We want a floor stand for hairdressing practice heads, the kind students carry to college and set up beside a chair or at home. It should open in moments, with nothing to take apart or lose. Plan on 50,000 a year. Folded, it has to go into a kit bag 750 mm long and 150 mm across, and it should weigh under 2 kg. Open, the feet should stay inside a 700 mm circle. The top of the mount must come down to 800 mm or lower for someone working seated, with at least 340 mm of height adjustment.

Heads weigh up to 1.5 kg and have a conical socket underneath: 20 mm at the mouth, 17.5 mm across 44 mm further in, and 55 mm deep. Allow for 70 N straight down on the mount when someone leans on the head. The head must turn all the way round, tilt at least 25 degrees in any direction, and go over by at least 80 degrees to one side for work on the nape. Once locked it should hold 3 N m. Nobody should need more than 2 N m on anything they tighten by hand. If the height lock slips, the head mustn't fall more than 150 mm. With a 1.5 kg head upright at full height, the stand should stay up on a 5 degree slope.

It lives indoors, with wet hair and styling products about. We can draw on the usual firms for this trade: plastics and rubber moulders, sheet and wire shops, foundries, turning and milling, tube and profile suppliers, welding, plating and painting, woodwork, and stockists of standard hardware.

# The design

**What the bag and the floor ask**

Starting at about 700 mm, 340 mm of adjustment takes the mount over a metre up, yet the bag is 750 mm long, so the column needs two telescoping tubes. The vertical load is small: 70 N on the mount plus about 17 N of stand. Sideways stability is harder, because a light stand carries its head high.

A flat disc base is the simplest foot. One that fits the 150 mm bag puts the tipping edge 75 mm from the axis, so with 3.5 kg in all, a sideways pull of about 2 N at the head tips it. Three folding legs put that edge 128 mm out and still fold against the column. I take the legs.

**Legs that fold on a sliding hub**

Each leg hinges 42 mm from the column's axis and is tied by a 175 mm brace from a point 192 mm down the leg to the column's foot. Either the hub or the braces' lower ring must slide. With these lengths, the folded hinge stands 363 mm above the brace pivots. With the legs at 36 degrees it is only 320 mm above the floor, so a fixed hub would need a column that goes through the floor. The hub slides instead, and the column's foot hangs 71 mm clear.

I take 36 degrees as the normal spread and stop the hub at 43. At nearly 44 degrees the braces lie level and the linkage reaches dead centre. The stop is a 6 mm pin stud-welded to the column. A rivet has no room, because the inner tube passes 1 mm inside the wall.

Load on the column tries to push the hub up and draw the legs in. At 43 degrees the hub's clamp must hold 0.76 of the 87 N, or 66 N. An M8 screw at 0.5 N m gives 0.5/(0.2 x 0.008) = 310 N. Two faces at a friction of 0.15 then hold 94 N.

The legs are 28 x 0.6 mm tube in S235, sawn and drilled. A 1 mm wall would add about 0.1 kg a leg and take the stand over 2 kg. If one foot takes all 87 N, the leg sees 10.4 N m at the brace rivet, and 10,400/346 mm³ = 30 MPa. The braces are 2 mm DC01 strip, pierced and blanked in one stroke. They run 17 mm to the side of the axis: the column's 16 mm radius plus a 1 mm washer. Saddle washers 3 mm thick bring the leg's side out to the same plane.

The hub is moulded in glass-filled nylon (PA6-GF30). Forks and clamp slot all open downward, so one straight pull forms them and only the screw's boss and hole and the pad's window need a side core. It is fed under the clamp's block, to keep weld lines out of the walls that hold the nut.

**Height, and catching a slip**

The column is 32 x 1 mm and the riser 28 x 1.1 mm, both S355 because clamp pads press on them. All the steel tubes and the braces are powder coated, and the sliding fits allow for the coat. A moulded collar grips the column's top on eight crush ribs and is pinned. An 80 mm PVC liner below it guides the riser, which keeps 104 mm of guidance at full height. An acetal plug in the riser's end meets the liner at the top and a cap in the column's foot at the bottom.

A cross pin alone would give only fixed steps, and a clamp alone lets the head drop if it slips. I use both. The clamp sets any height, and a chained 5 mm pin goes through the first hole above the collar. The holes are 130 mm apart, so that hole can be 133 mm up and a quarter turn from the chain's ring. To start the pin there, its eye must come 149 mm up from the height screw and 74 mm across, or 166 mm in all. The chain and its two rings give 23 x 6 + 2 x 16.6 = 171 mm. With a chain that reached only 70 mm up, the pin couldn't be used at about half the heights.

In both clamps the screw drives a nylon pad, which spares the paint. The pad's lips hold the nut, and its tongue sits in a window, so neither can leave once the tube is in.

**Holding a ball from the side**

Turning and tilting call for a ball. A screw pressed straight on its side bears on its own axis, and the head could still swing about that axis. A screw from below is out of reach inside the tube. So the side screw pushes a 45 degree wedge, which lifts a seat and jams the ball up against a ring-shaped lip.

At 2 N m an M6 screw gives 2/(0.2 x 0.006) = 1.7 kN. With greased faces at 0.15 the wedge lifts with 1.7/1.5 = 1.1 kN, of which the seat's rubbing on the bore leaves 0.9 kN. The wedge backs out by itself below a friction of 0.41, so the ball frees when the knob is slackened.

The lip is 21 mm across. The 20 mm peg passes up through it during assembly, and the 25 mm ball doesn't. The 9 mm neck meets the lip at 32 degrees. A slot on the side away from the knob lets the peg lie over to 90.

Housing and base are A380 die castings joined by an M32 x 1 thread, cut on the lathe. Before that the foundry tumbles the housing, until the edges of its openings are rounded to at least 0.3 mm. The screw runs in a square nut 0.2 mm above the base's floor, which keeps it from turning. A hexagon could ride over its corners there. The wedge is pressed and sintered, the seat is moulded, and the peg is turned from 6061-T6, polished and anodised.

**Bought parts and the order on the line**

Bolts, nuts, rivets, grooved pin, weld pin, brace washers, rings and chain are standard. The knobs are moulded over hexagon bolts.

1. Weld the stop pin to the column, coat it, print the warning on it, and slide on the hub with its pad and nut.
2. Push in the liner, press on the collar, drill through collar, tube and liner, and drive the pin.
3. Snap the plug into the riser and feed it in from below. Then fit the column cap.
4. Rivet braces and legs, and push on the rubber feet.
5. Fit the clamp knobs, with the chain's ring on the height screw.
6. Build the ball head upside down: peg, seat, wedge, nut, then the base with thread lock. Add its knob and rivet the base into the riser.

**Check against the brief**

- Bag: met. Folded length is 645 mm, and the hub's fork corners set a diameter of about 116 mm, with the chained pin laid alongside.
- Mass: met, 1.75 kg.
- Feet: met, 562 mm over the rubber at 36 degrees and 632 mm at the stop.
- Height: met. The mount's top comes down to 705 mm at 36 degrees and 746 mm at the stop; adjustment is 378 mm.
- Socket: met, a 20 to 17.5 mm taper over 44 mm.
- 70 N: met by calculation at both clamps, with about 0.5 N m on each knob; to be tested.
- Turn and tilt: met, a full circle, 32 degrees all round and 90 to one side.
- 3 N m on the locked ball: to be tested. The lip alone gives roughly 0.9 kN/0.45 x 0.15 x 11 mm = 3.3 N m. I estimate 3.5 N m in all if the wedge runs drier. To keep the riser from turning too, the height clamp needs 3/(2 x 0.15 x 0.014) = 710 N, or 1.1 N m on its knob.
- Hand torque: 2 N m is enough by these sums; to be tested with the two above.
- Fall: met with the pin in the first hole above the collar, at about 130 mm at most. At the lowest settings no hole is clear of the collar, but there the riser lands on the column's cap within about 75 mm. Without the pin it is missed: the head can drop the whole 378 mm. The warning on the column names the pin too, but a catch that engages by itself is needed and has still to be designed.
- Slope: met from 36 to 43 degrees of spread. Even with all the weight at 1,150 mm, the tipping angle is atan(128/1,150) = 6.3 degrees.
- Wet hair and styling products: not shown. Tubes and braces are powder coated, but coat, nylon and rubber must be tested with them.
- Nothing to take apart or lose: missed in part. The stand folds whole and the pin is chained, but all three knobs unscrew right out and need a stop.
- 50,000 a year: not shown until tool and line times are worked out.

The weak spots come from my trade-offs. At full height a sideways pull of about 3.5 N at the head tips the stand, so the user must steady it while combing. Ballast is no cure, because each kilogram slung from the hub adds only 9.81 x 128/1,150 = 1.1 N. So the column carries a warning, printed over the coat in two-part ink, to keep a hand on the head and to put the pin in. It sits in the 35 mm between the folded hub and the collar, where the hub doesn't rub it in use. The tipping itself stays open: the buyer must be asked whether a steadying hand will do or the feet may go beyond 700 mm. Nothing marks the 36 degree spread, and the hub is held there by friction alone. If it slips, the legs draw in and the stand can fall. A sure lock on the legs is therefore missed. The hub needs a latch that catches the stop pin, and 43 degrees then becomes the working spread. The latch's shape has still to be worked out: it must snap over the pin, hold at least 66 N with the clamp slack, open by thumb and come out of the hub's mould. The hub's stroke from stop to folded is long, at 196 mm. Folding ends with the legs touching the braces. The brace rivets are left unclamped, so some play stays. Nylon clamps left at a full 2 N m will relax somewhat, and the grip left must be measured. With sharp edges at its openings, I'd expect the ball housing to be near yield there at that torque, and a crack could drop the head. That is why those edges are tumbled round. The stress at the rounded edges must be calculated before release, and the walls there thickened if it stays near yield. The housing still goes first on the test bench, which must show that this is enough.

**A stand that can still topple or drop its head**

The hub's latch isn't yet in the model that follows. It holds up the release, and so do the catch against a full drop and the bench test of the ball housing, because each helps to keep the stand or the head from coming down on someone.

design.py (build123d, millimetres) builds the pieces and their assembly, and ends with product, the parts list, where each made piece names the folder of its shop programs. Its other words: bodies: what moves as one, the first standing still; joins: how the copies of a body hold; joints: a tree, each at 0 in the pose drawn; after: joints that move first; holds_by: the pair that keeps a setting, or hand, or load; lifted: off the floor for this move; stops: copies that meet at the end of a range; loops: pins that close a linkage; order: each copy with the way it comes from, and how far; show: about six seconds of the product at work; comes_out: pulls right out; slack: loose by nature, but captive; in_place: wound, tied or threaded where it sits; carries: the load of its use; yearly: how many are made in a year; spec: the ratings, loads, sizes and flows of such a product; turn: leaves its place by turning. Part 1 of 2:

FILE: design.py
from math import acos, asin, cos, degrees, radians, sin, sqrt, tan

from build123d import *


DRAFT = 0.6
LEAN = tan(radians(DRAFT))
UP = (Align.CENTER, Align.CENTER, Align.MIN)
OVER = Rot(180, 0, 0)

# Tubes
OUTER_D, OUTER_LENGTH = 32, 485
TUBE_D, INNER_LENGTH, LEG_LENGTH = 28, 500, 394
OUTER_WALL, INNER_WALL, LEG_WALL = 1, 1.1, 0.6  # the column's walls bear the clamp pads
COAT = 0.07  # the powder coat on tubes and braces, which the design leaves out
SLIDE_PLAY = 0.25  # a side, with room for the powder coat
PIN_HOLE, PIN_FIRST, PIN_PITCH, PIN_HOLES = 6, 92, 130, 3
RAISED = 264  # inner tube above the collar
OVERLAP, LINER_D, LINER_WALL = 80, 29.8, 0.7  # a liner this long keeps tube in tube at full height
CAP_H, CAP_WALL, CAP_DRAIN = 21, 2.5, 4  # the riser lands on the rim of this cap in the column's foot

# Folding base
SPREAD = 36  # leg from the column
WIDEST, FOLDED = 43, -1.4  # that angle at the two stops
STOP_D, STOP_LENGTH, STOP_TURN = 6, 8, 150  # the hub lands on this pin at the column's back
HINGE_R, LEG_TAIL, KNEE = 42, 12, 192
HINGE_RIVET, KNEE_RIVET, BRACE_RIVET, RIVET_PLAY = 6, 5, 4.8, 0.3
BRACE_SPAN, BRACE_W, BRACE_T, BRACE_LOW = 175, 11.5, 2, 12
WASHER_T, BRACE_PLAY = 1, 0.3  # end play between the coated faces
BRACE_SIDE = OUTER_D / 2 + WASHER_T
SADDLE_D, SADDLE_T = 15, BRACE_SIDE - TUBE_D / 2
FOOT_D, FOOT_DEPTH, FOOT_RIM, FOOT_ROUND, FOOT_SOLE = 32.6, 20, 14, 3, 4.5
FOOT_STRETCH = 1

# Hub, from the leg hinges
HUB_LOW, HUB_HIGH, HUB_WAIST, SLEEVE_R, SLEEVE_FLARE = -10, 37, 19, 19.2, 1.3
FORK_REACH, FORK_W, FORK_GAP = 55.5, 34.2, 28.8
ROOF_TOP, ROOF_R, ROOF_T = 33.5, 120, 3
GROOVES, GROOVE_FIRST, GROOVE_STEP, GROOVE_W, GROOVE_R, GROOVE_DEPTH = 7, 13.5, 2.1, 27, 1.3, 0.45
HUB_BLOCK, HUB_BLOCK_W, HUB_BOSS, HUB_BOSS_D, HUB_STUD_Z = 31.5, 19.5, 34, 14, 4
HUB_NUT, SLOT_WALL = 27.5, 3  # outer face of the nut, and the wall round its slot
ROOF_CENTRE = (0, 0, ROOF_TOP - ROOF_R)

# Collar, from its top
COLLAR_H, COLLAR_STEP, COLLAR_R, COLLAR_TAPER = 62, 24, 19, 1.8
COLLAR_BLOCK, COLLAR_BLOCK_W, COLLAR_STUD_Z = 34, 23, -12
COLLAR_NUT = 27.8  # outer face of the nut
RIBS, RIB_LENGTH, RIB_ROOT, RIB_GRIP, RIB_LEAD = 8, 35, 1, 0.04, 3  # crush ribs in the socket grip the outer tube
FIX_D, FIX_LENGTH, FIX_Z, FIX_TURN = 4, 5, -36, 180  # a grooved pin goes through collar, tube and liner
FIX_FACE, FIX_LAND = 19.5, 8  # the flat under its head

# Clamps: the knobs take ISO 4017 bolts as studs, and the pockets of hub and collar take ISO 4032 nuts
M8 = dict(d=8, pitch=1.25, flats=13, head=5.3, nut=6.8)
M6 = dict(d=6, pitch=1, flats=10, head=4, nut=5.2)
STUD_PLAY = 0.6
PAD_WRAP, PAD_W, PAD_T, PAD_TIP, PAD_PLAY = 45, 12.7, 4, 1.5, 0.5
HUB_PAD_H, COLLAR_PAD_H, LIP_GAP, LIP_T = 27, 19.6, 15.4, 1.9
TONGUE_W, TONGUE_IN = 4, 2.5
KNOB_SPAN, KNOB_W, KNOB_H, KNOB_FLANK, KNOB_CROWN = 38, 18, 17.5, 35, 48
KNOB_HUB_D, KNOB_HUB_H = 16, 6
KNOB_STUD, KNOB_SUNK, KNOB_WALL = 30, 10.5, 2.3
WING_SPAN, WING_T, WING_H, WING_ROOT, WING_CROWN, WING_HUB_D = 39, 4.6, 18, 6.5, 42, 14.5
WING_STUD, WING_SUNK = 25, 10

# Stop plug, from the inner tube's lower end
PLUG_SKIRT, PLUG_SPIGOT, PLUG_WALL, PLUG_PLAY = 6, 21, 1.6, 0.2
BARB_Z, BARB_D, BARB_OUT, ARM_W, ARM_T, ARM_SLOT = 17, 5.6, 0.8, 9, 3.4, 3

# Ball head, from the inner tube's top; the wing knob lies toward +x
HOUSING_LOW, HOUSING_TOP, HOUSING_R, HOUSING_TOP_R, BEAD_R, BEAD_H = 2.5, 45.5, 18.2, 17.2, 19.1, 3
BASE_NECK_R, WING_Z = 15, 14
HEAD_RIVET, HEAD_RIVET_Z, HEAD_RIVET_TURN, PIN_HOLE_TURN = 4, -10, 45, -22
PEG_D, PEG_TOP_D, PEG_LENGTH, PEG_CHAMFER, PEG_ROUND, NECK_D, NECK_ROUND = 20, 17.5, 46.5, 2.5, 2, 9, 2
BALL_D, BALL_Z, BALL_FLAT, PEG_START = 25, 36, 8, 24
BORE_R, BORE_DRAFT, NUT_FLAT, CEILING, LIP_D = 14.5, 1.7, 13.3, 40.5, 21
NOTCH_W, NOTCH_LOW = 10.6, 31.2
THREAD_D, THREAD_PITCH, THREAD_TOP = 32, 1, 7  # M32 x 1 joins housing and base
PILOT_D, PILOT_CHAMFER = 30.6, 0.2
FLOOR, FLOOR_T, SPIGOT, SPIGOT_WALL = 8.8, 3.5, 20, 2
WEDGE_W, WEDGE_BACK, WEDGE_NOSE, WEDGE_TIP, WEDGE_H, RAMP = 11.6, 6.5, -5, 1.7, 9.7, 45
CUP_LOW, CUP_TOP, CUP_WALL, CUP_SKIRT, CUP_PLAY = 11, 28, 3, 2.2, 0.3
CUP_RIB, CUP_CHEEK, CHEEK_FROM = 4.2, 2.2, 1
STOCK = 0.4  # on the cast faces that are turned
THREAD_CORE, THREAD_END = THREAD_D - THREAD_PITCH, FLOOR - 1.5 * THREAD_PITCH
CAP_R = OUTER_D / 2 - OUTER_WALL - PLUG_PLAY
SPIGOT_R = TUBE_D / 2 - INNER_WALL - PLUG_PLAY

# Safety pin and chain
PIN_D, PIN_LENGTH, PIN_FLAT, PIN_EYE, PIN_EYE_AT, PIN_CHAMFER = 5, 54, 8, 3, 4, 0.5
RING_BORE, RING_WIRE, RING_AT = 16.6, 1.4, 36.7
LINKS, LINK_PITCH, LINK_GAP, LINK_WIRE, LINK_TURN = 23, 6, 2, 1.2, 95  # the pin reaches the next hole at any height

# Headings about the column
LEG_TURNS, HUB_TURN, COLLAR_TURN, HEAD_TURN = (90, 210, 330), -90, -98, -107
FORK_TURNS = [turn - HUB_TURN for turn in LEG_TURNS]

# Holes
HINGE_HOLE, BRACE_HOLE, HEAD_RIVET_HOLE = HINGE_RIVET + RIVET_PLAY, KNEE_RIVET + RIVET_PLAY, HEAD_RIVET + RIVET_PLAY
HEAD_RIVET_TURNS = [HEAD_RIVET_TURN + 120 * k for k in range(3)]
CAP_HOLES = [(turn + 90, BRACE_LOW, BRACE_RIVET + RIVET_PLAY) for turn in LEG_TURNS]
OUTER_HOLES = [*CAP_HOLES, (COLLAR_TURN + FIX_TURN, OUTER_LENGTH + COLLAR_STEP + FIX_Z, FIX_D)]
CROSS_HOLES = [*[-PIN_FIRST - k * PIN_PITCH for k in range(PIN_HOLES)], BARB_Z - INNER_LENGTH]
LEG_HOLES = [(0, HINGE_HOLE), (-KNEE, BRACE_HOLE)]


def knee_out(angle):
    return HINGE_R + KNEE * sin(radians(angle))


def hub_height(angle):
    # The leg hinges above the brace rivets of the column, at this leg angle
    return KNEE * cos(radians(angle)) + sqrt(BRACE_SPAN**2 - knee_out(angle) ** 2)


def brace_angle(angle):
    return degrees(acos(knee_out(angle) / BRACE_SPAN))


def ramp_z(x):
    return FLOOR + WEDGE_TIP + (x - WEDGE_NOSE) * tan(radians(RAMP))


def bore_r(z):
    # The ball housing's bore above the floor
    return BORE_R - (z - FLOOR) * tan(radians(BORE_DRAFT))


def flat_x(z):
    # The flat in that bore, on which the nut bears and which keys the cup
    return NUT_FLAT - (z - WING_Z) * LEAN


HINGE_Z = (LEG_LENGTH - LEG_TAIL) * cos(radians(SPREAD)) + FOOT_RIM * sin(radians(SPREAD)) + FOOT_ROUND
BRACE_Z = HINGE_Z - hub_height(SPREAD)
COLUMN_Z = BRACE_Z - BRACE_LOW
COLLAR_Z = COLUMN_Z + OUTER_LENGTH + COLLAR_STEP
HEAD_Z = COLLAR_Z + RAISED
STOP_Z = BRACE_Z + hub_height(WIDEST) + HUB_LOW - STOP_D / 2


def radial(turn, r, z):
    # A place on a radius of the column, with its z pointing outward and its x down
    return Rot(0, 0, turn) * Pos(r, 0, z) * Rot(0, 90, 0)


def make_outer_tube():
    with BuildPart() as tube:
        Cylinder(OUTER_D / 2, OUTER_LENGTH, align=UP)
        Cylinder(OUTER_D / 2 - OUTER_WALL, OUTER_LENGTH, align=UP, mode=Mode.SUBTRACT)
        for turn, z, d in OUTER_HOLES:
            with Locations(radial(turn, 0, z)):
                Cylinder(d / 2, OUTER_D, align=UP, mode=Mode.SUBTRACT)
    return tube.part


def make_inner_tube():
    with BuildPart() as tube:
        with Locations((0, 0, -INNER_LENGTH)):
            Cylinder(TUBE_D / 2, INNER_LENGTH, align=UP)
            Cylinder(TUBE_D / 2 - INNER_WALL, INNER_LENGTH, align=UP, mode=Mode.SUBTRACT)
        with Locations(*[radial(PIN_HOLE_TURN, 0, z) for z in CROSS_HOLES]):
            Cylinder(PIN_HOLE / 2, 2 * TUBE_D, mode=Mode.SUBTRACT)
        with Locations(*[radial(turn, 0, HEAD_RIVET_Z) for turn in HEAD_RIVET_TURNS]):
            Cylinder(HEAD_RIVET_HOLE / 2, TUBE_D, align=UP, mode=Mode.SUBTRACT)
    return tube.part


def make_liner():
    # Hangs in the outer tube's top; the stop plug meets its lower end
    with BuildPart() as liner:
        with Locations((0, 0, -OVERLAP)):
            Cylinder(LINER_D / 2, OVERLAP, align=UP)
            Cylinder(LINER_D / 2 - LINER_WALL, OVERLAP, align=UP, mode=Mode.SUBTRACT)
        with Locations(radial(FIX_TURN, 0, COLLAR_STEP + FIX_Z)):
            Cylinder(FIX_D / 2, LINER_D, align=UP, mode=Mode.SUBTRACT)
    return liner.part


def make_column_cap(drilled=True):
    # Lies flush in the column's foot, where it also backs the three brace rivets
    bore, top = CAP_R - CAP_WALL, CAP_R - CAP_H * LEAN
    with BuildPart() as cap:
        with BuildSketch(Plane.XZ) as section:
            corner = (bore - (CAP_H - CAP_WALL) * LEAN, CAP_WALL)
            Polygon((0, 0), (CAP_R, 0), (top, CAP_H - 0.5), (top - 0.5, CAP_H), (bore, CAP_H), corner, (0, CAP_WALL), align=None)
            fillet(section.vertices().sort_by_distance(corner)[0], 1)
        revolve(axis=Axis.Z)
        Hole(CAP_DRAIN / 2)
        for turn, z, d in CAP_HOLES if drilled else []:
            with Locations(radial(turn, 0, z)):
                Cylinder(d / 2, OUTER_D, align=UP, mode=Mode.SUBTRACT)
    return cap.part


def make_leg():
    with BuildPart() as leg:
        with Locations((0, 0, LEG_TAIL - LEG_LENGTH)):
            Cylinder(TUBE_D / 2, LEG_LENGTH, align=UP)
            Cylinder(TUBE_D / 2 - LEG_WALL, LEG_LENGTH, align=UP, mode=Mode.SUBTRACT)
        for z, d in LEG_HOLES:
            with Locations(radial(90, 0, z)):
                Cylinder(d / 2, 2 * TUBE_D, mode=Mode.SUBTRACT)
    return leg.part


def make_brace():
    with BuildPart() as brace:
        with BuildSketch():
            with Locations((BRACE_SPAN / 2, 0)):
                SlotCenterToCenter(BRACE_SPAN, BRACE_W)
            with Locations((0, 0), (BRACE_SPAN, 0)):
                Circle(BRACE_HOLE / 2, mode=Mode.SUBTRACT)
        extrude(amount=BRACE_T)
    return brace.part


def make_saddle_washer():
    # Its flat face lies at z = 0, and the leg runs along x beneath it
    with BuildPart() as washer:
        with Locations((0, 0, -2 * SADDLE_T)):
            Cone(SADDLE_D / 2 + 0.08, SADDLE_D / 2 - 0.08, 2 * SADDLE_T, align=UP)
        fillet(washer.edges().sort_by(Axis.Z)[-1], 1.5)
        with Locations(radial(0, 0, -BRACE_SIDE)):
            Cylinder(TUBE_D / 2, 2 * SADDLE_D, mode=Mode.SUBTRACT)
        Hole(BRACE_HOLE / 2)
    return washer.part


def make_foot():
    # The leg's end stands on z = 0
    bore, rim = (TUBE_D - FOOT_STRETCH) / 2, FOOT_RIM + FOOT_ROUND
    with BuildPart() as foot:
        with BuildSketch(Plane.XZ):
            with BuildLine():
                Polyline((0, -FOOT_SOLE), (0, 0), (bore, 0), (bore, FOOT_DEPTH), (FOOT_D / 2, FOOT_DEPTH),
                         (FOOT_D / 2 + 0.3, 1.5), (rim, 0))
                heel = CenterArc((FOOT_RIM, 0), FOOT_ROUND, 0, -78)
                TangentArc((0, -FOOT_SOLE), heel @ 1, tangent=(1, 0))
            make_face()
        revolve(axis=Axis.Z)
    return foot.part


def pad_tip(tube_d):
    r = tube_d / 2 + PAD_TIP
    return r * cos(radians(PAD_WRAP)), r * sin(radians(PAD_WRAP))


def make_pad(tube_d, height, nut_face):
    # About the tube's axis, with the stud on +x. The nut lies between two lips, and the upper lip ends in a tongue
    # that enters a window: once the tube is in, neither pad nor nut can leave the slot
    (x, y), back = pad_tip(tube_d), tube_d / 2 + PAD_T
    with BuildPart() as pad:
        with BuildSketch():
            Polygon((0, 0), (x, -y), (back, -PAD_W / 2), (back, PAD_W / 2), (x, y), align=None)
            with Locations((-COAT, 0)):  # the face has the coated tube's radius
                Circle(tube_d / 2 + COAT, mode=Mode.SUBTRACT)
        extrude(amount=height / 2, both=True)
        with BuildSketch(Plane.YZ.offset(x - PAD_TIP)):
            Rectangle(tube_d, height)
        extrude(amount=tube_d / 2, taper=DRAFT, mode=Mode.INTERSECT)
        with BuildSketch(Plane.YZ.offset(back)), GridLocations(0, LIP_GAP + LIP_T, 1, 2):
            Rectangle(PAD_W - 1, LIP_T)
        extrude(amount=nut_face - back - 1.5 * PAD_PLAY, taper=DRAFT)
        with BuildSketch(Plane.YZ.offset(back)), Locations((0, (LIP_GAP + LIP_T) / 2)):
            Rectangle(TONGUE_W, LIP_T - 0.1)
        extrude(amount=nut_face - back + TONGUE_IN, taper=DRAFT)
    return pad.part


def tongue_window(nut_face):
    # Through the wall behind the nut, above the stud
    with BuildPart() as window:
        with BuildSketch(Plane.YZ.offset(nut_face - 1)), Locations((0, (LIP_GAP + LIP_T) / 2)):
            RectangleRounded(TONGUE_W + 2 * PAD_PLAY, LIP_T + 0.2, 0.6)
        extrude(amount=10, taper=-DRAFT)
    return window.part


def clamp_slot(tube_d, nut_face):
    # The mouth of the slot that takes pad and nut
    (x, y), side = pad_tip(tube_d), PAD_W / 2 + PAD_PLAY
    with BuildSketch() as slot:
        Polygon((0, 0), (nut_face, 0), (nut_face, side), (tube_d / 2 + PAD_T + 2 * PAD_PLAY, side),
                (x + PAD_PLAY, y + PAD_PLAY), (0, y + PAD_PLAY), align=None)
        mirror(about=Plane.XZ)
    return slot.sketch


def hub_pockets():
    # The rooms that open downward: three forks, and the slot for pad and nut
    slot = clamp_slot(OUTER_D, HUB_NUT + (HUB_STUD_Z - HUB_LOW) * LEAN)
    slot_wall = offset(slot, SLOT_WALL)
    with BuildPart() as pockets:
        with BuildSketch(Plane.XY.offset(HUB_LOW)):
            with PolarLocations(0, 3, FORK_TURNS[0]):
                Rectangle(FORK_REACH + 5, FORK_GAP, align=(Align.MIN, Align.CENTER))
            Circle(SLEEVE_R, mode=Mode.SUBTRACT)
            add(slot_wall, mode=Mode.SUBTRACT)
            offset(amount=-1.5)
            offset(amount=1.5)  # rounds the corners, which bear the clamp
        extrude(amount=ROOF_TOP - HUB_LOW, taper=DRAFT)
        with Locations(ROOF_CENTRE):
            Sphere(ROOF_R - ROOF_T, mode=Mode.INTERSECT)
        with BuildSketch(Plane.XY.offset(HUB_LOW)):
            add(slot)
        extrude(amount=HUB_STUD_Z + HUB_PAD_H / 2 + 0.2 - HUB_LOW, taper=DRAFT)
        with BuildSketch(Plane.XY.offset(HUB_STUD_Z)):  # cored further up, on both sides of a rib
            add(slot)
            offset(amount=-0.4)
            Circle(SLEEVE_R - 1.2, mode=Mode.SUBTRACT)
            Rectangle(2 * HUB_BLOCK, 2, mode=Mode.SUBTRACT)
        extrude(amount=ROOF_TOP - 1.5 * ROOF_T - HUB_STUD_Z, taper=DRAFT)
    return pockets.part


def roof_grooves():
    # The grip on one fork's roof
    with BuildPart() as grooves:
        for k in range(GROOVES):
            slope, reach = radians(GROOVE_FIRST + k * GROOVE_STEP), ROOF_R + GROOVE_R - GROOVE_DEPTH
            half = degrees(asin(GROOVE_W / 2 / (reach * sin(slope))))
            with BuildSketch(Plane.XZ.rotated((0, 0, -half))):
                with Locations((reach * sin(slope), ROOF_TOP - ROOF_R + reach * cos(slope))):
                    Circle(GROOVE_R)
            revolve(axis=Axis.Z, revolution_arc=2 * half)
    return grooves.part


def make_hub(drilled=True):
    bore = OUTER_D / 2 + SLIDE_PLAY
    with BuildPart() as hub:
        with BuildSketch(Plane.XY.offset(HUB_LOW)):
            with PolarLocations(0, 3, FORK_TURNS[0]):
                RectangleRounded(FORK_REACH, FORK_W + 0.2, 1.2, align=(Align.MIN, Align.CENTER))
            RectangleRounded(HUB_BLOCK, HUB_BLOCK_W, 2, align=(Align.MIN, Align.CENTER))
            offset(amount=2.5)
            offset(amount=-2.5)  # rounds the inside corners
        extrude(amount=HUB_HIGH - HUB_LOW, taper=DRAFT)
        with Locations(ROOF_CENTRE):
            Sphere(ROOF_R, mode=Mode.INTERSECT)
        fillet(hub.faces().sort_by(Axis.Z)[-1].outer_wire().edges(), 0.7)
        with PolarLocations(0, 3, FORK_TURNS[0]):
            add(roof_grooves(), mode=Mode.SUBTRACT)
        with BuildSketch(Plane.XZ) as sleeve:  # it flares into the roof
            root = (SLEEVE_R - 0.1, ROOF_TOP - 0.5)
            Polygon((0, HUB_HIGH), (0, HUB_LOW), (SLEEVE_R + SLEEVE_FLARE + (ROOF_TOP - HUB_LOW) * LEAN, HUB_LOW),
                    (SLEEVE_R + SLEEVE_FLARE, root[1] - SLEEVE_FLARE), root, (SLEEVE_R - 0.2, HUB_HIGH), align=None)
            fillet(sleeve.vertices().sort_by_distance(root)[0], 2)
        revolve(axis=Axis.Z)
        fillet(hub.edges().group_by(Axis.Z)[-1], 1)
        with Locations(radial(0, HUB_BLOCK - 1, HUB_STUD_Z)):
            Cone(HUB_BOSS_D / 2, HUB_BOSS_D / 2 - 0.5, HUB_BOSS - HUB_BLOCK + 1, align=UP)
        with BuildSketch(Plane.XZ):  # the bore has draft from both ends
            Polygon((0, HUB_LOW), (bore + (HUB_WAIST - HUB_LOW) * LEAN, HUB_LOW), (bore, HUB_WAIST),
                    (bore + (HUB_HIGH - HUB_WAIST) * LEAN, HUB_HIGH), (0, HUB_HIGH), align=None)
        revolve(axis=Axis.Z, mode=Mode.SUBTRACT)
        add(hub_pockets(), mode=Mode.SUBTRACT)
        with Locations(radial(0, HUB_NUT - 1, HUB_STUD_Z)):
            Cylinder((M8["d"] + STUD_PLAY) / 2, HUB_BOSS, align=UP, mode=Mode.SUBTRACT)
        with Locations((0, 0, HUB_STUD_Z)):
            add(tongue_window(HUB_NUT), mode=Mode.SUBTRACT)
        if drilled:
            with PolarLocations(HINGE_R, 3, FORK_TURNS[0]):
                Cylinder(HINGE_HOLE / 2, FORK_W + 2, rotation=(90, 0, 0), mode=Mode.SUBTRACT)
    return hub.part


def crush_rib():
    # Its narrow crest, at x = 0, is parallel to the tube; only its flanks have draft
    low = -COLLAR_STEP - RIB_LENGTH
    with BuildPart() as rib:
        with BuildSketch(Plane.XZ):
            Polygon((0, -COLLAR_STEP), (0, low + RIB_LEAD), (1, low), (1, -COLLAR_STEP), align=None)
        extrude(amount=1, both=True)
        with BuildSketch(Plane.XY.offset(low)):
            Polygon((0, 0), (1, -RIB_ROOT / 2), (1, RIB_ROOT / 2), align=None)
        extrude(amount=RIB_LENGTH, taper=-DRAFT, mode=Mode.INTERSECT)
    return rib.part

def make_collar(drilled=True):
    guide, socket, skirt = TUBE_D / 2 + SLIDE_PLAY, OUTER_D / 2 + 0.2, (COLLAR_H - COLLAR_STEP) * LEAN
    slot = clamp_slot(TUBE_D, COLLAR_NUT - COLLAR_STUD_Z * LEAN)
    with BuildPart() as collar:
        with BuildSketch(Plane.XY.offset(-COLLAR_STEP)):
            Circle(COLLAR_R)
            RectangleRounded(COLLAR_BLOCK, COLLAR_BLOCK_W, 4.5, align=(Align.MIN, Align.CENTER))
            offset(amount=6)
            offset(amount=-6)  # blends the block into the sleeve
        extrude(amount=COLLAR_STEP, taper=COLLAR_TAPER)
        fillet(collar.faces().sort_by(Axis.Z)[-1].edges(), 0.8)
        with Locations((0, 0, -COLLAR_H)):
            Cone(COLLAR_R - skirt, COLLAR_R, COLLAR_H - COLLAR_STEP, align=UP)
        with BuildSketch(Plane.XY.offset(-COLLAR_STEP)), PolarLocations(0, 1, FIX_TURN):
            Rectangle(FIX_FACE + (-FIX_Z - COLLAR_STEP) * LEAN, FIX_LAND, align=(Align.MIN, Align.CENTER))
        extrude(amount=COLLAR_STEP + FIX_Z - FIX_LAND, taper=DRAFT)
        with BuildSketch(Plane.XZ):
            Polygon((0, 0), (0, -COLLAR_H), (socket + skirt, -COLLAR_H), (socket, -COLLAR_STEP), (guide, -COLLAR_STEP),
                    (guide + COLLAR_STEP * LEAN, 0), align=None)
        revolve(axis=Axis.Z, mode=Mode.SUBTRACT)
        with PolarLocations(OUTER_D / 2 - RIB_GRIP, RIBS, 180 / RIBS):
            add(crush_rib())
        with BuildSketch():  # pad and nut go in from above, and the pad's lip covers the nut
            add(slot)
        extrude(amount=COLLAR_STUD_Z - COLLAR_PAD_H / 2 - 0.2, taper=DRAFT, mode=Mode.SUBTRACT)
        with Locations(radial(0, guide, COLLAR_STUD_Z)):
            Cylinder((M8["d"] + STUD_PLAY) / 2, COLLAR_BLOCK, align=UP, mode=Mode.SUBTRACT)
        with Locations(Pos(0, 0, COLLAR_STUD_Z) * OVER):
            add(tongue_window(COLLAR_NUT), mode=Mode.SUBTRACT)
        if drilled:
            with Locations(radial(FIX_TURN, 0, FIX_Z)):
                Cylinder(FIX_D / 2, OUTER_D, align=UP, mode=Mode.SUBTRACT)
    return collar.part

def make_bolt(size, length):
    with BuildPart() as bolt:
        with BuildSketch():
            RegularPolygon(size["flats"] / 2, 6, major_radius=False)
        extrude(amount=size["head"])
        with Locations((0, 0, -length)):
            Cylinder(size["d"] / 2, length, align=UP)
        chamfer(bolt.edges().sort_by(Axis.Z)[0], 0.6)
    return bolt.part


def make_nut(size):
    with BuildPart() as nut:
        with BuildSketch():
            RegularPolygon(size["flats"] / 2, 6, major_radius=False)
            Circle(size["d"] / 2, mode=Mode.SUBTRACT)
        extrude(amount=size["nut"])
    return nut.part


def make_ball_nut():
    # DIN 557: square, so that the base's floor keeps it from turning with the stud
    with BuildPart() as nut:
        Box(M6["flats"], M6["flats"], M6["nut"], align=UP)
        Hole(M6["d"] / 2)
    return nut.part


def knob_plan(inset):
    with BuildSketch() as plan:
        Rectangle(KNOB_SPAN - 2 * inset, KNOB_SPAN)
        for side in (1, -1):
            with Locations((0, side * (KNOB_FLANK - KNOB_W / 2))):
                Circle(KNOB_FLANK - inset, mode=Mode.INTERSECT)
    return plan.sketch


def knob_pockets():
    # Under the two lobes
    with BuildPart() as pockets:
        with BuildSketch(Plane.XY.offset(KNOB_HUB_H)):
            add(knob_plan(KNOB_WALL + 0.5))
            Rectangle(KNOB_HUB_D + 3, KNOB_W, mode=Mode.SUBTRACT)
        extrude(amount=6, taper=2)
    return pockets.part


def make_clamp_knob():
    with BuildPart() as knob:
        with BuildSketch(Plane.XY.offset(KNOB_HUB_H)) as plan:
            add(knob_plan(0))
            fillet(plan.vertices(), 2.5)
        extrude(amount=KNOB_H - KNOB_HUB_H + 1, taper=2)
        with Locations((0, 0, KNOB_H - KNOB_CROWN)):
            Cylinder(KNOB_CROWN, 2 * KNOB_W, rotation=(90, 0, -90), mode=Mode.INTERSECT)
        fillet(knob.faces().sort_by(Axis.Z)[-1].edges(), 2)
        Cone(KNOB_HUB_D / 2 - 0.3, KNOB_HUB_D / 2, KNOB_HUB_H, align=UP)
        add(knob_pockets(), mode=Mode.SUBTRACT)
        with Locations((0, 0, KNOB_SUNK)):
            add(make_bolt(M8, KNOB_STUD), mode=Mode.SUBTRACT)
    return knob.part


def make_wing_knob():
    with BuildPart() as knob:
        with BuildSketch(Plane.XY.offset(WING_ROOT)):
            RectangleRounded(WING_SPAN, WING_T, 1.7)
        extrude(amount=WING_H - WING_ROOT, taper=2)
        with Locations((0, 0, WING_H - 0.5 - WING_CROWN)):
            Cylinder(WING_CROWN, 2 * WING_T, rotation=(90, 0, -90), mode=Mode.INTERSECT)
        fillet(knob.faces().sort_by(Axis.Z)[-1].edges(), 1.2)
        with BuildSketch(Plane.XZ) as hub:
            Polygon((0, 0), (WING_HUB_D / 2 - 0.8, 0), (WING_HUB_D / 2, WING_ROOT), (WING_HUB_D / 2 - 0.2, WING_H), (0, WING_H), align=None)
            fillet(hub.vertices().group_by(Axis.Y)[-1].sort_by(Axis.X)[-1], 3)
        revolve(axis=Axis.Z)
        with Locations((0, 0, WING_SUNK)):
            add(make_bolt(M6, WING_STUD), mode=Mode.SUBTRACT)
    return knob.part


def plug_windows():
    # The grooves under the two barbs
    with BuildPart() as windows:
        for turn in (0, 180):
            for z, r, width in ((-PLUG_SKIRT, SPIGOT_R - 1, BARB_D + 4.2), (BARB_Z, SPIGOT_R - 0.6, BARB_D + 0.2)):
                with BuildSketch(Plane.XY.offset(z)), PolarLocations(r, 1, turn):
                    Rectangle(4, width, align=(Align.MIN, Align.CENTER))
            loft()
    return windows.part


def plug_barbs():
    # Round, to bear in two holes of the inner tube, and ramped to go in
    out, low = SPIGOT_R + PLUG_PLAY + BARB_OUT, BARB_Z - BARB_D / 2
    with BuildPart() as barbs:
        with BuildSketch(Plane.XZ):
            Polygon((SPIGOT_R - 1.5, low - 1), (out, low - 1), (out, BARB_Z), (SPIGOT_R - 1.5, BARB_Z + 5), align=None)
        revolve(axis=Axis.Z)
        with Locations(radial(0, 0, BARB_Z)):
            Cylinder(BARB_D / 2, OUTER_D, mode=Mode.INTERSECT)
    return barbs.part


def make_stop_plug():
    # Guides the inner tube, and stops it under the liner and on the column's cap
    with BuildPart() as plug:
        with BuildSketch(Plane.XZ):
            Polygon((0, -PLUG_SKIRT), (CAP_R - 1, -PLUG_SKIRT), (CAP_R - PLUG_SKIRT * LEAN, 1 - PLUG_SKIRT), (CAP_R, 0), (SPIGOT_R, 0),
                    (SPIGOT_R - PLUG_SPIGOT * LEAN, PLUG_SPIGOT), (0, PLUG_SPIGOT), align=None)
        revolve(axis=Axis.Z)
        with BuildSketch(Plane.XY.offset(PLUG_SPIGOT)):
            Circle(SPIGOT_R - PLUG_WALL)
            Rectangle(2 * (SPIGOT_R - ARM_T), OUTER_D, mode=Mode.INTERSECT)
        extrude(amount=2 * PLUG_WALL - PLUG_SKIRT - PLUG_SPIGOT, taper=DRAFT, mode=Mode.SUBTRACT)
        with BuildSketch(Plane.XY.offset(PLUG_SPIGOT)), GridLocations(0, ARM_W + ARM_SLOT, 1, 2):
            Rectangle(OUTER_D, ARM_SLOT)
        extrude(amount=1 - PLUG_SPIGOT, taper=DRAFT, mode=Mode.SUBTRACT)
        add(plug_windows(), mode=Mode.SUBTRACT)
        add(plug_barbs())
    return plug.part


def housing_notch():
    # Lets the peg tip right over, away from the knob
    half, centre = NOTCH_W / 2, NOTCH_LOW + NOTCH_W / 2
    with BuildPart() as notch:
        with BuildSketch(Plane.YZ):
            with Locations((0, centre)):
                Circle(half)
            Polygon((-half, centre), (half, centre), (half + 0.5, HOUSING_TOP), (-half - 0.5, HOUSING_TOP), align=None)
        extrude(amount=-BEAD_R)
    return notch.part


def make_ball_housing(turned=True):
    # Screws onto the base, down to the shoulder at the floor; the thread is cut in the cast mouth
    ball, core = BALL_D / 2, THREAD_CORE / 2
    lip = (LIP_D / 2, BALL_Z + sqrt(ball**2 - (LIP_D / 2) ** 2))
    under = (sqrt(ball**2 - (CEILING - BALL_Z) ** 2), CEILING)
    corner, shoulder = (bore_r(CEILING), CEILING), (HOUSING_TOP_R, HOUSING_TOP)
    if turned:
        mouth = [(BORE_R, FLOOR), (core, FLOOR), (core, THREAD_END), (THREAD_D / 2, THREAD_END), (THREAD_D / 2, HOUSING_LOW)]
    else:
        mouth = [(bore_r(FLOOR - STOCK), FLOOR - STOCK), (core - STOCK - 0.3, FLOOR - STOCK), (core - STOCK, HOUSING_LOW)]
    with BuildPart() as housing:
        with BuildSketch(Plane.XZ) as section:
            with BuildLine():
                Polyline(under, corner, *mouth, (BEAD_R, HOUSING_LOW), (BEAD_R - 0.1, HOUSING_LOW + BEAD_H / 2),
                         (HOUSING_R, HOUSING_LOW + BEAD_H), shoulder, (LIP_D / 2 + 1.5, HOUSING_TOP), lip)
                RadiusArc(lip, under, ball)
            make_face()
            fillet([section.vertices().sort_by_distance(point)[0] for point in (corner, shoulder)], 1.2)
        revolve(axis=Axis.Z)
        low = mouth[0][1]
        with BuildSketch(Plane.XZ):
            Polygon((flat_x(low), low), (BORE_R, low), (BORE_R, CEILING), (flat_x(CEILING), CEILING), align=None)
        extrude(amount=M6["d"], both=True)
        add(housing_notch(), mode=Mode.SUBTRACT)
        with Locations(radial(0, 0, WING_Z)):
            Cylinder((M6["d"] + STUD_PLAY) / 2, BEAD_R, align=UP, mode=Mode.SUBTRACT)
    return housing.part


def make_housing_base(turned=True):
    # Its top is the floor on which the wedge slides
    bore, major, pilot = SPIGOT_R - SPIGOT_WALL, THREAD_D / 2, PILOT_D / 2
    if turned:
        rim = [(major, HOUSING_LOW), (major, THREAD_TOP - (major - pilot)), (pilot, THREAD_TOP),
               (pilot, FLOOR - PILOT_CHAMFER), (pilot - PILOT_CHAMFER, FLOOR), (0, FLOOR)]
    else:
        rim = [(major + STOCK + 0.2, HOUSING_LOW), (major + STOCK, THREAD_TOP), (pilot + STOCK, FLOOR + STOCK), (0, FLOOR + STOCK)]
    with BuildPart() as base:
        with BuildSketch(Plane.XZ) as section:
            corner = (bore - 1.2, FLOOR - FLOOR_T)
            Polygon((0, corner[1]), corner, (bore - 0.3, -SPIGOT), (SPIGOT_R - 0.35, -SPIGOT), (SPIGOT_R, 0),
                    (BASE_NECK_R - 0.1, 0), (BASE_NECK_R, HOUSING_LOW), *rim, align=None)
            fillet(section.vertices().sort_by_distance(corner)[0], 1)
        revolve(axis=Axis.Z)
        if turned:
            with Locations(*[radial(turn, 0, HEAD_RIVET_Z) for turn in HEAD_RIVET_TURNS]):
                Cylinder(HEAD_RIVET_HOLE / 2, TUBE_D, align=UP, mode=Mode.SUBTRACT)
    return base.part


def make_wedge():
    # The stud pushes on its back, and its greased ramp lifts the ball cup; it is too steep to lock itself
    top = FLOOR + WEDGE_H
    crest = WEDGE_NOSE + (WEDGE_H - WEDGE_TIP) / tan(radians(RAMP))
    with BuildPart() as wedge:
        with BuildSketch(Plane.XZ) as side:
            Polygon((WEDGE_NOSE, FLOOR), (WEDGE_BACK, FLOOR), (WEDGE_BACK, top), (crest, top), (WEDGE_NOSE, ramp_z(WEDGE_NOSE)), align=None)
            fillet(side.vertices(), 0.5)
        extrude(amount=WEDGE_W / 2, both=True)
    return wedge.part


def cup_channel():
    # The room for wedge and nut, under the cup's ramp
    with BuildPart() as channel:
        with BuildSketch(Plane.XY.offset(FLOOR)), Locations((WEDGE_NOSE, 0)):
            Rectangle(2 * BORE_R, WEDGE_W + 2 * CUP_PLAY, align=(Align.MIN, Align.CENTER))
        extrude(amount=BALL_Z - BALL_D / 2 - CUP_WALL - FLOOR, taper=DRAFT)
        split(bisect_by=Plane((0, 0, ramp_z(0)), z_dir=(sin(radians(RAMP)), 0, -cos(radians(RAMP)))))
    return channel.part


def make_ball_cup():
    # Slides, greased, in the housing. Two ribs stand on the wedge and lead its thrust to the skirt, and two cheeks guide it
    ball, side, under = BALL_D / 2, WEDGE_W / 2, CUP_TOP - CUP_WALL
    sole, low, high = BALL_Z - ball - CUP_WALL, bore_r(CUP_LOW) - CUP_PLAY, bore_r(CUP_TOP) - CUP_PLAY
    with BuildPart() as cup:
        with BuildSketch(Plane.XY.offset(under)):
            Polygon((-low, side - CUP_RIB), (WEDGE_BACK, side - CUP_RIB), (WEDGE_BACK, side), (low, side), (low, side + CUP_CHEEK),
                    (CHEEK_FROM, side + CUP_CHEEK), (CHEEK_FROM, side), (-low, side), align=None)
            mirror(about=Plane.XZ)
            Circle(high - CUP_SKIRT / 2, mode=Mode.INTERSECT)
        extrude(amount=under - CUP_LOW, dir=(0, 0, -1), taper=DRAFT)
        with BuildSketch(Plane.XZ):
            Polygon((0, CUP_TOP), (0, sole), (5, sole), (high - CUP_SKIRT - 1.6, under), (high - CUP_SKIRT, under),
                    (low - CUP_SKIRT, CUP_LOW), (low, CUP_LOW), (high, CUP_TOP), align=None)
        revolve(axis=Axis.Z)
        split(bisect_by=Plane((flat_x(0) - CUP_PLAY, 0, 0), z_dir=(-1, 0, -LEAN)))
        add(cup_channel(), mode=Mode.SUBTRACT)
        with Locations((0, 0, BALL_Z)):
            Sphere(ball, mode=Mode.SUBTRACT)
    return cup.part


def make_peg():
    # About the ball's centre. The 20 mm taper fits the socket of a practice head
    top = PEG_START + PEG_LENGTH
    with BuildPart() as peg:
        with BuildSketch(Plane.XZ) as section:
            with BuildLine():
                flat = (BALL_FLAT / 2, -sqrt(BALL_D**2 - BALL_FLAT**2) / 2)
                root = (NECK_D / 2, sqrt(BALL_D**2 - NECK_D**2) / 2)
                ThreePointArc(flat, (BALL_D / 2, 0), root)
                Polyline(root, (NECK_D / 2, PEG_START), (PEG_D / 2 - PEG_CHAMFER, PEG_START), (PEG_D / 2, PEG_START + PEG_CHAMFER),
                         (PEG_TOP_D / 2, top), (0, top), (0, flat[1]), flat)
            make_face()
            fillet([v for v in section.vertices() if abs(v.X - NECK_D / 2) < 0.01], NECK_ROUND)
            fillet(section.vertices().sort_by_distance((PEG_TOP_D / 2, top))[0], PEG_ROUND)
        revolve(axis=Axis.Z)
    return peg.part


def make_safety_pin():
    # Along z from its flattened end; the eye runs along x
    round_from = PIN_FLAT + 1.2 * PIN_D
    with BuildPart() as pin:
        with BuildSketch():
            flat = Rectangle(0.4 * PIN_D, 1.96 * PIN_D)
        extrude(amount=PIN_FLAT)
        with BuildSketch(Plane.XY.offset(PIN_FLAT)):
            add(flat)
        with BuildSketch(Plane.XY.offset(round_from)):
            Circle(PIN_D / 2)
        loft()
        with Locations((0, 0, round_from)):
            Cylinder(PIN_D / 2, PIN_LENGTH - round_from, align=UP)
        chamfer(pin.edges().group_by(Axis.Z)[-1], PIN_CHAMFER)
        with Locations(radial(0, 0, PIN_EYE_AT)):
            Cylinder(PIN_EYE / 2, PIN_D, mode=Mode.SUBTRACT)
    return pin.part


def make_ring():
    # A split ring of two turns, drawn as one closed wire
    with BuildPart() as ring:
        Torus((RING_BORE + RING_WIRE) / 2, RING_WIRE / 2)
    return ring.part


def make_chain_link():
    # Drawn without its butt joint
    with BuildPart() as link:
        with BuildSketch(mode=Mode.PRIVATE) as loop:
            SlotCenterToCenter(LINK_PITCH - LINK_GAP, LINK_GAP + LINK_WIRE)
        with BuildSketch(Plane(loop.wire() @ 0, z_dir=loop.wire() % 0)):
            Circle(LINK_WIRE / 2)
        sweep(path=loop.wire())
    return link.part


def make_rivet(d, grip):
    # Semi-tubular, as set: the hollow tail is rolled over to a set height, so it doesn't crush the tube or bind the joint
    with BuildPart() as rivet:
        with BuildSketch(Plane.XZ):
            with BuildLine():
                Polyline((0.9 * d, 0), (d / 2, 0), (d / 2, -grip), (0.8 * d, -grip))
                ThreePointArc((0.8 * d, -grip), (0.58 * d, -grip - 0.22 * d), (0.36 * d, -grip))
                Polyline((0.36 * d, -grip), (0.36 * d, d / 2 - grip), (0, d / 2 - grip), (0, 0.35 * d))
                TangentArc((0, 0.35 * d), (0.9 * d, 0), tangent=(1, 0))
            make_face()
        revolve(axis=Axis.Z)
    return rivet.part


def make_blind_rivet(d, grip):
    # ISO 15977 or 15979, as set
    with BuildPart() as rivet:
        Cylinder(d, 0.3 * d, align=UP)
        fillet(rivet.edges().sort_by(Axis.Z)[-1], 0.17 * d)
        with Locations((0, 0, -grip)):
            Cylinder(d / 2, grip, align=UP)
            Cylinder(0.7 * d, 0.6 * d, rotation=(180, 0, 0), align=UP)
        Hole(0.22 * d)
    return rivet.part


def make_washer():
    with BuildPart() as washer:
        Cylinder(5, WASHER_T, align=UP)
        Hole(BRACE_HOLE / 2)
    return washer.part


def make_collar_pin():
    # ISO 8746, from under its head; drawn without its three grooves
    with BuildPart() as pin:
        with BuildSketch(Plane.XZ):
            with BuildLine():
                Polyline((0.9 * FIX_D, 0), (FIX_D / 2, 0), (FIX_D / 2, 0.3 - FIX_LENGTH), (FIX_D / 2 - 0.3, -FIX_LENGTH),
                         (0, -FIX_LENGTH), (0, 0.6 * FIX_D))
                TangentArc((0, 0.6 * FIX_D), (0.9 * FIX_D, 0), tangent=(1, 0))
            make_face()
        revolve(axis=Axis.Z)
    return pin.part


def make_stop_pin():
    # As welded onto the column, whose axis runs along x
    with BuildPart() as pin:
        Cylinder(STOP_D / 2, OUTER_D / 2 + STOP_LENGTH, align=UP)
        chamfer(pin.edges().sort_by(Axis.Z)[-1], 0.5)
        Cylinder(OUTER_D / 2, 2 * STOP_D, rotation=(0, 90, 0), mode=Mode.SUBTRACT)
    return pin.part


def inside(r, d):
    # How far from the axis the upset end of a blind rivet meets a bore
    return sqrt(r**2 - (0.7 * d) ** 2)


# Places
SIDEWAYS = Rot(-90, 0, 0)  # z along a leg's hinge
BRACE_FACE = BRACE_SIDE + BRACE_T + 3 * COAT + BRACE_PLAY  # the column's coat and both of the brace's
KNEE_FACE = BRACE_FACE + COAT  # the leg is coated on both sides
KNEE_GRIP = KNEE_FACE + BRACE_SIDE
COLUMN = Pos(0, 0, COLUMN_Z)
HUB = Pos(0, 0, HINGE_Z) * Rot(0, 0, HUB_TURN)
COLLAR = Pos(0, 0, COLLAR_Z) * Rot(0, 0, COLLAR_TURN)
HEAD = Pos(0, 0, HEAD_Z) * Rot(0, 0, HEAD_TURN)
LEGS = [Rot(0, 0, turn) * Pos(HINGE_R, 0, HINGE_Z) * Rot(0, -SPREAD, 0) for turn in LEG_TURNS]
KNEES = [leg * Pos(0, 0, -KNEE) * Rot(0, 90, 0) * SIDEWAYS for leg in LEGS]
BRACES = [Rot(0, 0, turn) * Pos(0, 0, BRACE_Z) * Rot(0, -brace_angle(SPREAD), 0) * SIDEWAYS for turn in LEG_TURNS]
HUB_CLAMP, COLLAR_CLAMP = HUB * radial(0, 0, HUB_STUD_Z), COLLAR * radial(0, 0, COLLAR_STUD_Z)
BALL_CLAMP = HEAD * radial(0, 0, WING_Z)
STUD_TIPS = [HUB_CLAMP * Pos(0, 0, OUTER_D / 2 + PAD_T), COLLAR_CLAMP * Pos(0, 0, TUBE_D / 2 + PAD_T)]
RING_Z = COLLAR_STUD_Z + (M8["d"] - RING_BORE) / 2
CHAIN_TOP = RING_Z - RING_BORE / 2
CHAIN_END = CHAIN_TOP - LINKS * LINK_PITCH


def hanging(k, z):
    # The k-th loop of the chain, which twists as it hangs
    return COLLAR * Pos(RING_AT, 0, z) * radial(k * LINK_TURN, 0, 0)


if __name__ == "__main__":
    leg, brace, foot, saddle = make_leg(), make_brace(), make_foot(), make_saddle_washer()
    knob, stud, nut, ring, link = make_clamp_knob(), make_bolt(M8, KNOB_STUD), make_nut(M8), make_ring(), make_chain_link()
    washer, hinge_rivet, knee_rivet = make_washer(), make_rivet(HINGE_RIVET, FORK_W + 0.1), make_rivet(KNEE_RIVET, KNEE_GRIP)
    brace_rivet = make_blind_rivet(BRACE_RIVET, BRACE_FACE - inside(CAP_R - CAP_WALL - 0.15, BRACE_RIVET))
    head_rivet = make_blind_rivet(HEAD_RIVET, TUBE_D / 2 - inside(SPIGOT_R - SPIGOT_WALL - 0.75, HEAD_RIVET))

    assembly = Compound(children=[
        COLUMN * make_outer_tube(),  # Outer tube-1
        COLUMN * make_column_cap(),  # Column cap-1
        radial(STOP_TURN, 0, STOP_Z) * make_stop_pin(),  # Stop pin-1
        HUB * make_hub(),  # Hub-1
        *[at * leg for at in LEGS],  # Leg
        *[at * Pos(0, 0, LEG_TAIL - LEG_LENGTH) * foot for at in LEGS],  # Foot
        *[at * Rot(90, 0, 0) * Pos(0, 0, FORK_W / 2 + 0.05) * hinge_rivet for at in LEGS],  # Hinge rivet
        *[at * Pos(0, 0, BRACE_SIDE) * brace for at in BRACES],  # Brace
        *[at * Pos(0, 0, OUTER_D / 2) * washer for at in BRACES],  # Brace washer
        *[at * Pos(0, 0, BRACE_FACE) * brace_rivet for at in BRACES],  # Brace rivet
        *[at * Rot(flip, 0, 0) * Pos(0, 0, BRACE_SIDE) * saddle for flip in (0, 180) for at in KNEES],  # Saddle washer
        *[at * Pos(0, 0, KNEE_FACE) * knee_rivet for at in KNEES],  # Knee rivet
        COLLAR * make_collar(),  # Collar-1
        COLLAR * Pos(0, 0, -COLLAR_STEP) * make_liner(),  # Liner-1
        COLLAR * radial(FIX_TURN, FIX_FACE, FIX_Z) * make_collar_pin(),  # Collar pin-1
        HUB * Pos(0, 0, HUB_STUD_Z) * make_pad(OUTER_D, HUB_PAD_H, HUB_NUT),  # Hub pad-1
        COLLAR * Pos(0, 0, COLLAR_STUD_Z) * OVER * make_pad(TUBE_D, COLLAR_PAD_H, COLLAR_NUT),  # Collar pad-1
        HUB_CLAMP * Pos(0, 0, HUB_NUT - 0.08 - M8["nut"]) * nut,  # Clamp nut-1
        COLLAR_CLAMP * Pos(0, 0, COLLAR_NUT - 0.08 - M8["nut"]) * nut,  # Clamp nut-2
        *[at * Pos(0, 0, KNOB_STUD) * stud for at in STUD_TIPS],  # Clamp stud
        *[at * Pos(0, 0, KNOB_STUD - KNOB_SUNK) * knob for at in STUD_TIPS],  # Clamp knob
        hanging(0, RING_Z) * ring,  # Ring-1
        *[hanging(k + 1, CHAIN_TOP - (k + 0.5) * LINK_PITCH) * link for k in range(LINKS)],  # Chain link
        hanging(LINKS + 1, CHAIN_END - RING_BORE / 2) * ring,  # Ring-2
        hanging(LINKS + 2, CHAIN_END - RING_BORE + 0.1 - PIN_EYE / 2 + PIN_EYE_AT) * Rot(0, 90, 0) * make_safety_pin(),  # Safety pin-1
        HEAD * make_inner_tube(),  # Inner tube-1
        HEAD * Pos(0, 0, -INNER_LENGTH) * Rot(0, 0, PIN_HOLE_TURN) * make_stop_plug(),  # Stop plug-1
        HEAD * make_housing_base(),  # Housing base-1
        *[HEAD * radial(turn, TUBE_D / 2, HEAD_RIVET_Z) * head_rivet for turn in HEAD_RIVET_TURNS],  # Head rivet
        HEAD * make_ball_housing(),  # Ball housing-1
        HEAD * make_wedge(),  # Wedge-1
        HEAD * make_ball_cup(),  # Ball cup-1
        HEAD * Pos(0, 0, BALL_Z) * make_peg(),  # Peg-1
        BALL_CLAMP * Pos(0, 0, NUT_FLAT - 0.05 - M6["nut"]) * make_ball_nut(),  # Ball nut-1
        BALL_CLAMP * Pos(0, 0, WEDGE_BACK + WING_STUD) * make_bolt(M6, WING_STUD),  # Wing stud-1
        BALL_CLAMP * Pos(0, 0, WEDGE_BACK + WING_STUD - WING_SUNK) * make_wing_knob(),  # Wing knob-1
    ])


def way(place, direction=(0, 0, 1)):
    return (Location((0, 0, 0), place.orientation) * Pos(direction)).position


def pivot(place):
    return {"at": place.position, "axis": way(place)}


def made(folder, material, finish, **more):
    return {"folder": folder, "material": material, "finish": finish, **more}


def bought(name, grams, finish="zinc steel", material="steel", **more):
    return {"bought": name, "material": material, "finish": finish, "grams": grams, **more}


def copies(name, count):
    return [f"{name}-{k + 1}" for k in range(count)]


def head_thread(male, top):
    return [{"male": male, "d": THREAD_D, "pitch": THREAD_PITCH, "from": [0, 0, HOUSING_LOW], "to": [0, 0, top]}]


def clamp_steps(owner, pad, nut, place, mouth):
    # Pad and nut go along the slot, and then outward until the tongue is in its window
    back = way(place, (-TONGUE_IN - PAD_PLAY, 0, 0))
    return [{"put": [owner]}, {"group": f"{owner} clamp", "steps": [{"put": [pad]}, put(nut, place, (1, 0, 0))]},
            {"put": [f"@{owner} clamp"], "path": [back, [0, 0, 40 * mouth]]}]


def put(copy, place=Location(), direction=(0, 0, 1), travel=40):
    return {"put": [copy], "from": way(place, direction), "travel": travel}


RED, BLACK, NYLON, ALLOY, DOWN = "#a91a27 paint", "black plastic", "PA6-GF30", "aluminium A380", (0, 0, -1)
CHAIN = ["Ring-1", *copies("Chain link", LINKS), "Ring-2", "Safety pin-1"]
OPEN, SHUT = (hub_height(angle) - hub_height(SPREAD) for angle in (WIDEST, FOLDED))
LEG_RANGE = [SPREAD - angle for angle in (WIDEST, FOLDED)]
BRACE_RANGE = [brace_angle(SPREAD) - brace_angle(angle) for angle in (FOLDED, WIDEST)]
LOWEST = COLUMN_Z + CAP_H + PLUG_SKIRT + INNER_LENGTH - HEAD_Z
HIGHEST = INNER_LENGTH - RAISED - COLLAR_STEP - OVERLAP

product = {
    "name": "Tripod stand for a practice head",
    "yearly": 50000,
    "pieces": {
        "Outer tube": made("outer_tube", "structural steel S355", RED),  # the warning is printed over the coat
        "Inner tube": made("inner_tube", "structural steel S355", RED),
        "Leg": made("leg", "mild steel S235", RED),
        "Brace": made("brace", "steel DC01", RED),
        "Hub": made("hub", NYLON, BLACK),
        "Collar": made("collar", NYLON, BLACK),
        "Hub pad": made("hub_pad", NYLON, BLACK),
        "Collar pad": made("collar_pad", NYLON, BLACK),
        "Clamp knob": made("clamp_knob", NYLON, BLACK),
        "Wing knob": made("wing_knob", NYLON, BLACK),
        "Saddle washer": made("saddle_washer", NYLON, BLACK),
        "Foot": made("foot", "rubber EPDM", "black rubber"),
        "Stop plug": made("stop_plug", "acetal (POM)", BLACK),
        "Liner": made("liner", "PVC", BLACK),
        "Column cap": made("column_cap", NYLON, BLACK),
        "Housing base": made("housing_base", ALLOY, "black paint", threads=head_thread(True, THREAD_TOP)),  # screwed home with thread lock
        # Tumbled before it is turned, to round the edges of its openings, which are drawn sharp
        "Ball housing": made("ball_housing", ALLOY, "black paint", threads=head_thread(False, THREAD_END)),
        "Ball cup": made("ball_cup", NYLON, BLACK),
        "Wedge": made("wedge", "sintered steel", "blackened steel"),
        "Peg": made("peg", "aluminium 6061-T6", "polished aluminium"),  # clear anodised after polishing
        "Safety pin": made("safety_pin", "cold-heading steel C10C", "zinc steel"),
        "Stop pin": bought(f"weld pin without flange {STOP_D}x{STOP_LENGTH}", 1.8, RED),
        "Hinge rivet": bought("semi-tubular rivet DIN 6791 6x38", 9, set=True),
        "Knee rivet": bought("semi-tubular rivet DIN 6791 5x40", 6.5, set=True),
        "Brace rivet": bought("blind rivet ISO 15979 4.8x12", 2, set=True),  # set with a hinge nosepiece, which leaves the brace its play
        "Head rivet": bought("blind rivet ISO 15977 4x8", 0.6, "aluminium", "aluminium", set=True),
        "Brace washer": {"bought": "NYLON M5", "finish": BLACK},
        "Collar pin": bought(f"grooved pin with round head ISO 8746 {FIX_D}x{FIX_LENGTH}", 0.9, "blackened steel"),
        "Clamp stud": {"bought": f"ISO4017 M8x{KNOB_STUD}"},
        "Clamp nut": {"bought": "ISO4032 M8"},
        "Wing stud": {"bought": f"ISO4017 M6x{WING_STUD}"},
        "Ball nut": bought("square nut DIN 557 M6", 2.9,
                           threads=[{"male": False, "d": M6["d"], "pitch": M6["pitch"], "from": [0, 0, 0], "to": [0, 0, M6["nut"]]}]),
        "Ring": bought("key ring 19 mm", 0.7, "nickel"),
        "Chain link": bought("link of 1.2 mm cable chain", 0.1, "nickel"),
    },
    # The pads, the wedge and the cup move a few tenths with their knobs, but are listed with what carries them
    "bodies": {
        "column": ["Outer tube-1", "Column cap-1", "Stop pin-1", "Collar-1", "Liner-1", "Collar pin-1", "Collar pad-1", "Clamp nut-2"],
        "hub": ["Hub-1", "Hub pad-1", "Clamp nut-1", *copies("Hinge rivet", 3)],
        **{f"leg {k}": [f"Leg-{k}", f"Foot-{k}", f"Knee rivet-{k}", f"Saddle washer-{k}", f"Saddle washer-{k + 3}"] for k in (1, 2, 3)},
        **{f"brace {k}": [f"Brace-{k}"] for k in (1, 2, 3)},
        "hub knob": ["Clamp knob-1", "Clamp stud-1"],
        "height knob": ["Clamp knob-2", "Clamp stud-2"],
        "chain": CHAIN,
        "riser": ["Inner tube-1", "Stop plug-1", "Housing base-1", "Ball housing-1", "Ball nut-1", "Wedge-1", "Ball cup-1",
                  *copies("Head rivet", 3)],
        "wing knob": ["Wing knob-1", "Wing stud-1"],
        "peg": ["Peg-1"],
    },
    "joins": [
        ["Stop pin-1", "Outer tube-1", "weld"],  # capacitor-discharge stud weld, before the coat
        *[[f"Foot-{k}", f"Leg-{k}", "press"] for k in (1, 2, 3)],  # the rubber is stretched over the tube
        *[[f"Clamp knob-{k}", f"Clamp stud-{k}", "overmould"] for k in (1, 2)],
        ["Wing knob-1", "Wing stud-1", "overmould"],
        ["Stop plug-1", "Inner tube-1", "snap"],
        ["Collar-1", "Outer tube-1", "press"],
        *[["Collar pin-1", copy, "press"] for copy in ("Collar-1", "Outer tube-1")],
        *[[a, b, "linked"] for a, b in zip(CHAIN, CHAIN[1:])],
    ],
    "joints": [
        {"name": "fold", "type": "slide", "on": "column", "moves": "hub", **pivot(HUB), "range": [OPEN, SHUT], "lifted": True,
         "after": {"hub lock": 180, "swing": 45}, "holds_by": ["Hub pad-1", "Outer tube-1"]},
        *[{"name": f"leg {k}", "type": "hinge", "on": "hub", "moves": f"leg {k}", **pivot(at * SIDEWAYS), "range": LEG_RANGE}
          for k, at in enumerate(LEGS, 1)],
        *[{"name": f"brace {k}", "type": "hinge", "on": "column", "moves": f"brace {k}", **pivot(at), "range": BRACE_RANGE}
          for k, at in enumerate(BRACES, 1)],
        {"name": "height", "type": "turn-slide", "on": "column", "moves": "riser", **pivot(HEAD),
         "range": {"slide": [LOWEST, HIGHEST], "turn": [-180, 180]}, "after": {"height lock": 180}, "holds_by": ["Collar pad-1", "Inner tube-1"]},
        # turn tips the peg into the notch, tilt tips it across, and lean spins it. The neck meets the lip at 32 degrees
        # in every direction but the notch's, so turn and tilt don't reach their ends together
        {"name": "ball", "type": "ball", "on": "riser", "moves": "peg", **pivot(HEAD * Pos(0, 0, BALL_Z) * Rot(90, 0, 0)),
         "range": {"tilt": [-32, 32], "lean": [-180, 180], "turn": [-32, 90]}, "after": {"ball lock": 180}, "holds_by": ["Ball housing-1", "Peg-1"]},
        {"name": "hub lock", "type": "screw", "on": "hub", "moves": "hub knob", **pivot(HUB_CLAMP), "pitch": M8["pitch"],
         "range": [0, 7 * 360], "comes_out": True},
        {"name": "height lock", "type": "screw", "on": "column", "moves": "height knob", **pivot(COLLAR_CLAMP), "pitch": M8["pitch"],
         "range": [0, 8 * 360], "comes_out": True},
        {"name": "ball lock", "type": "screw", "on": "riser", "moves": "wing knob", **pivot(BALL_CLAMP), "pitch": M6["pitch"],
         "range": [0, 7 * 360], "comes_out": True},
        {"name": "swing", "type": "hinge", "on": "column", "moves": "chain", **pivot(COLLAR_CLAMP * Pos(0, 0, RING_AT)), "slack": True},
    ],
    "loops": [{"between": [f"leg {k}", f"brace {k}"], **pivot(at)} for k, at in enumerate(KNEES, 1)],
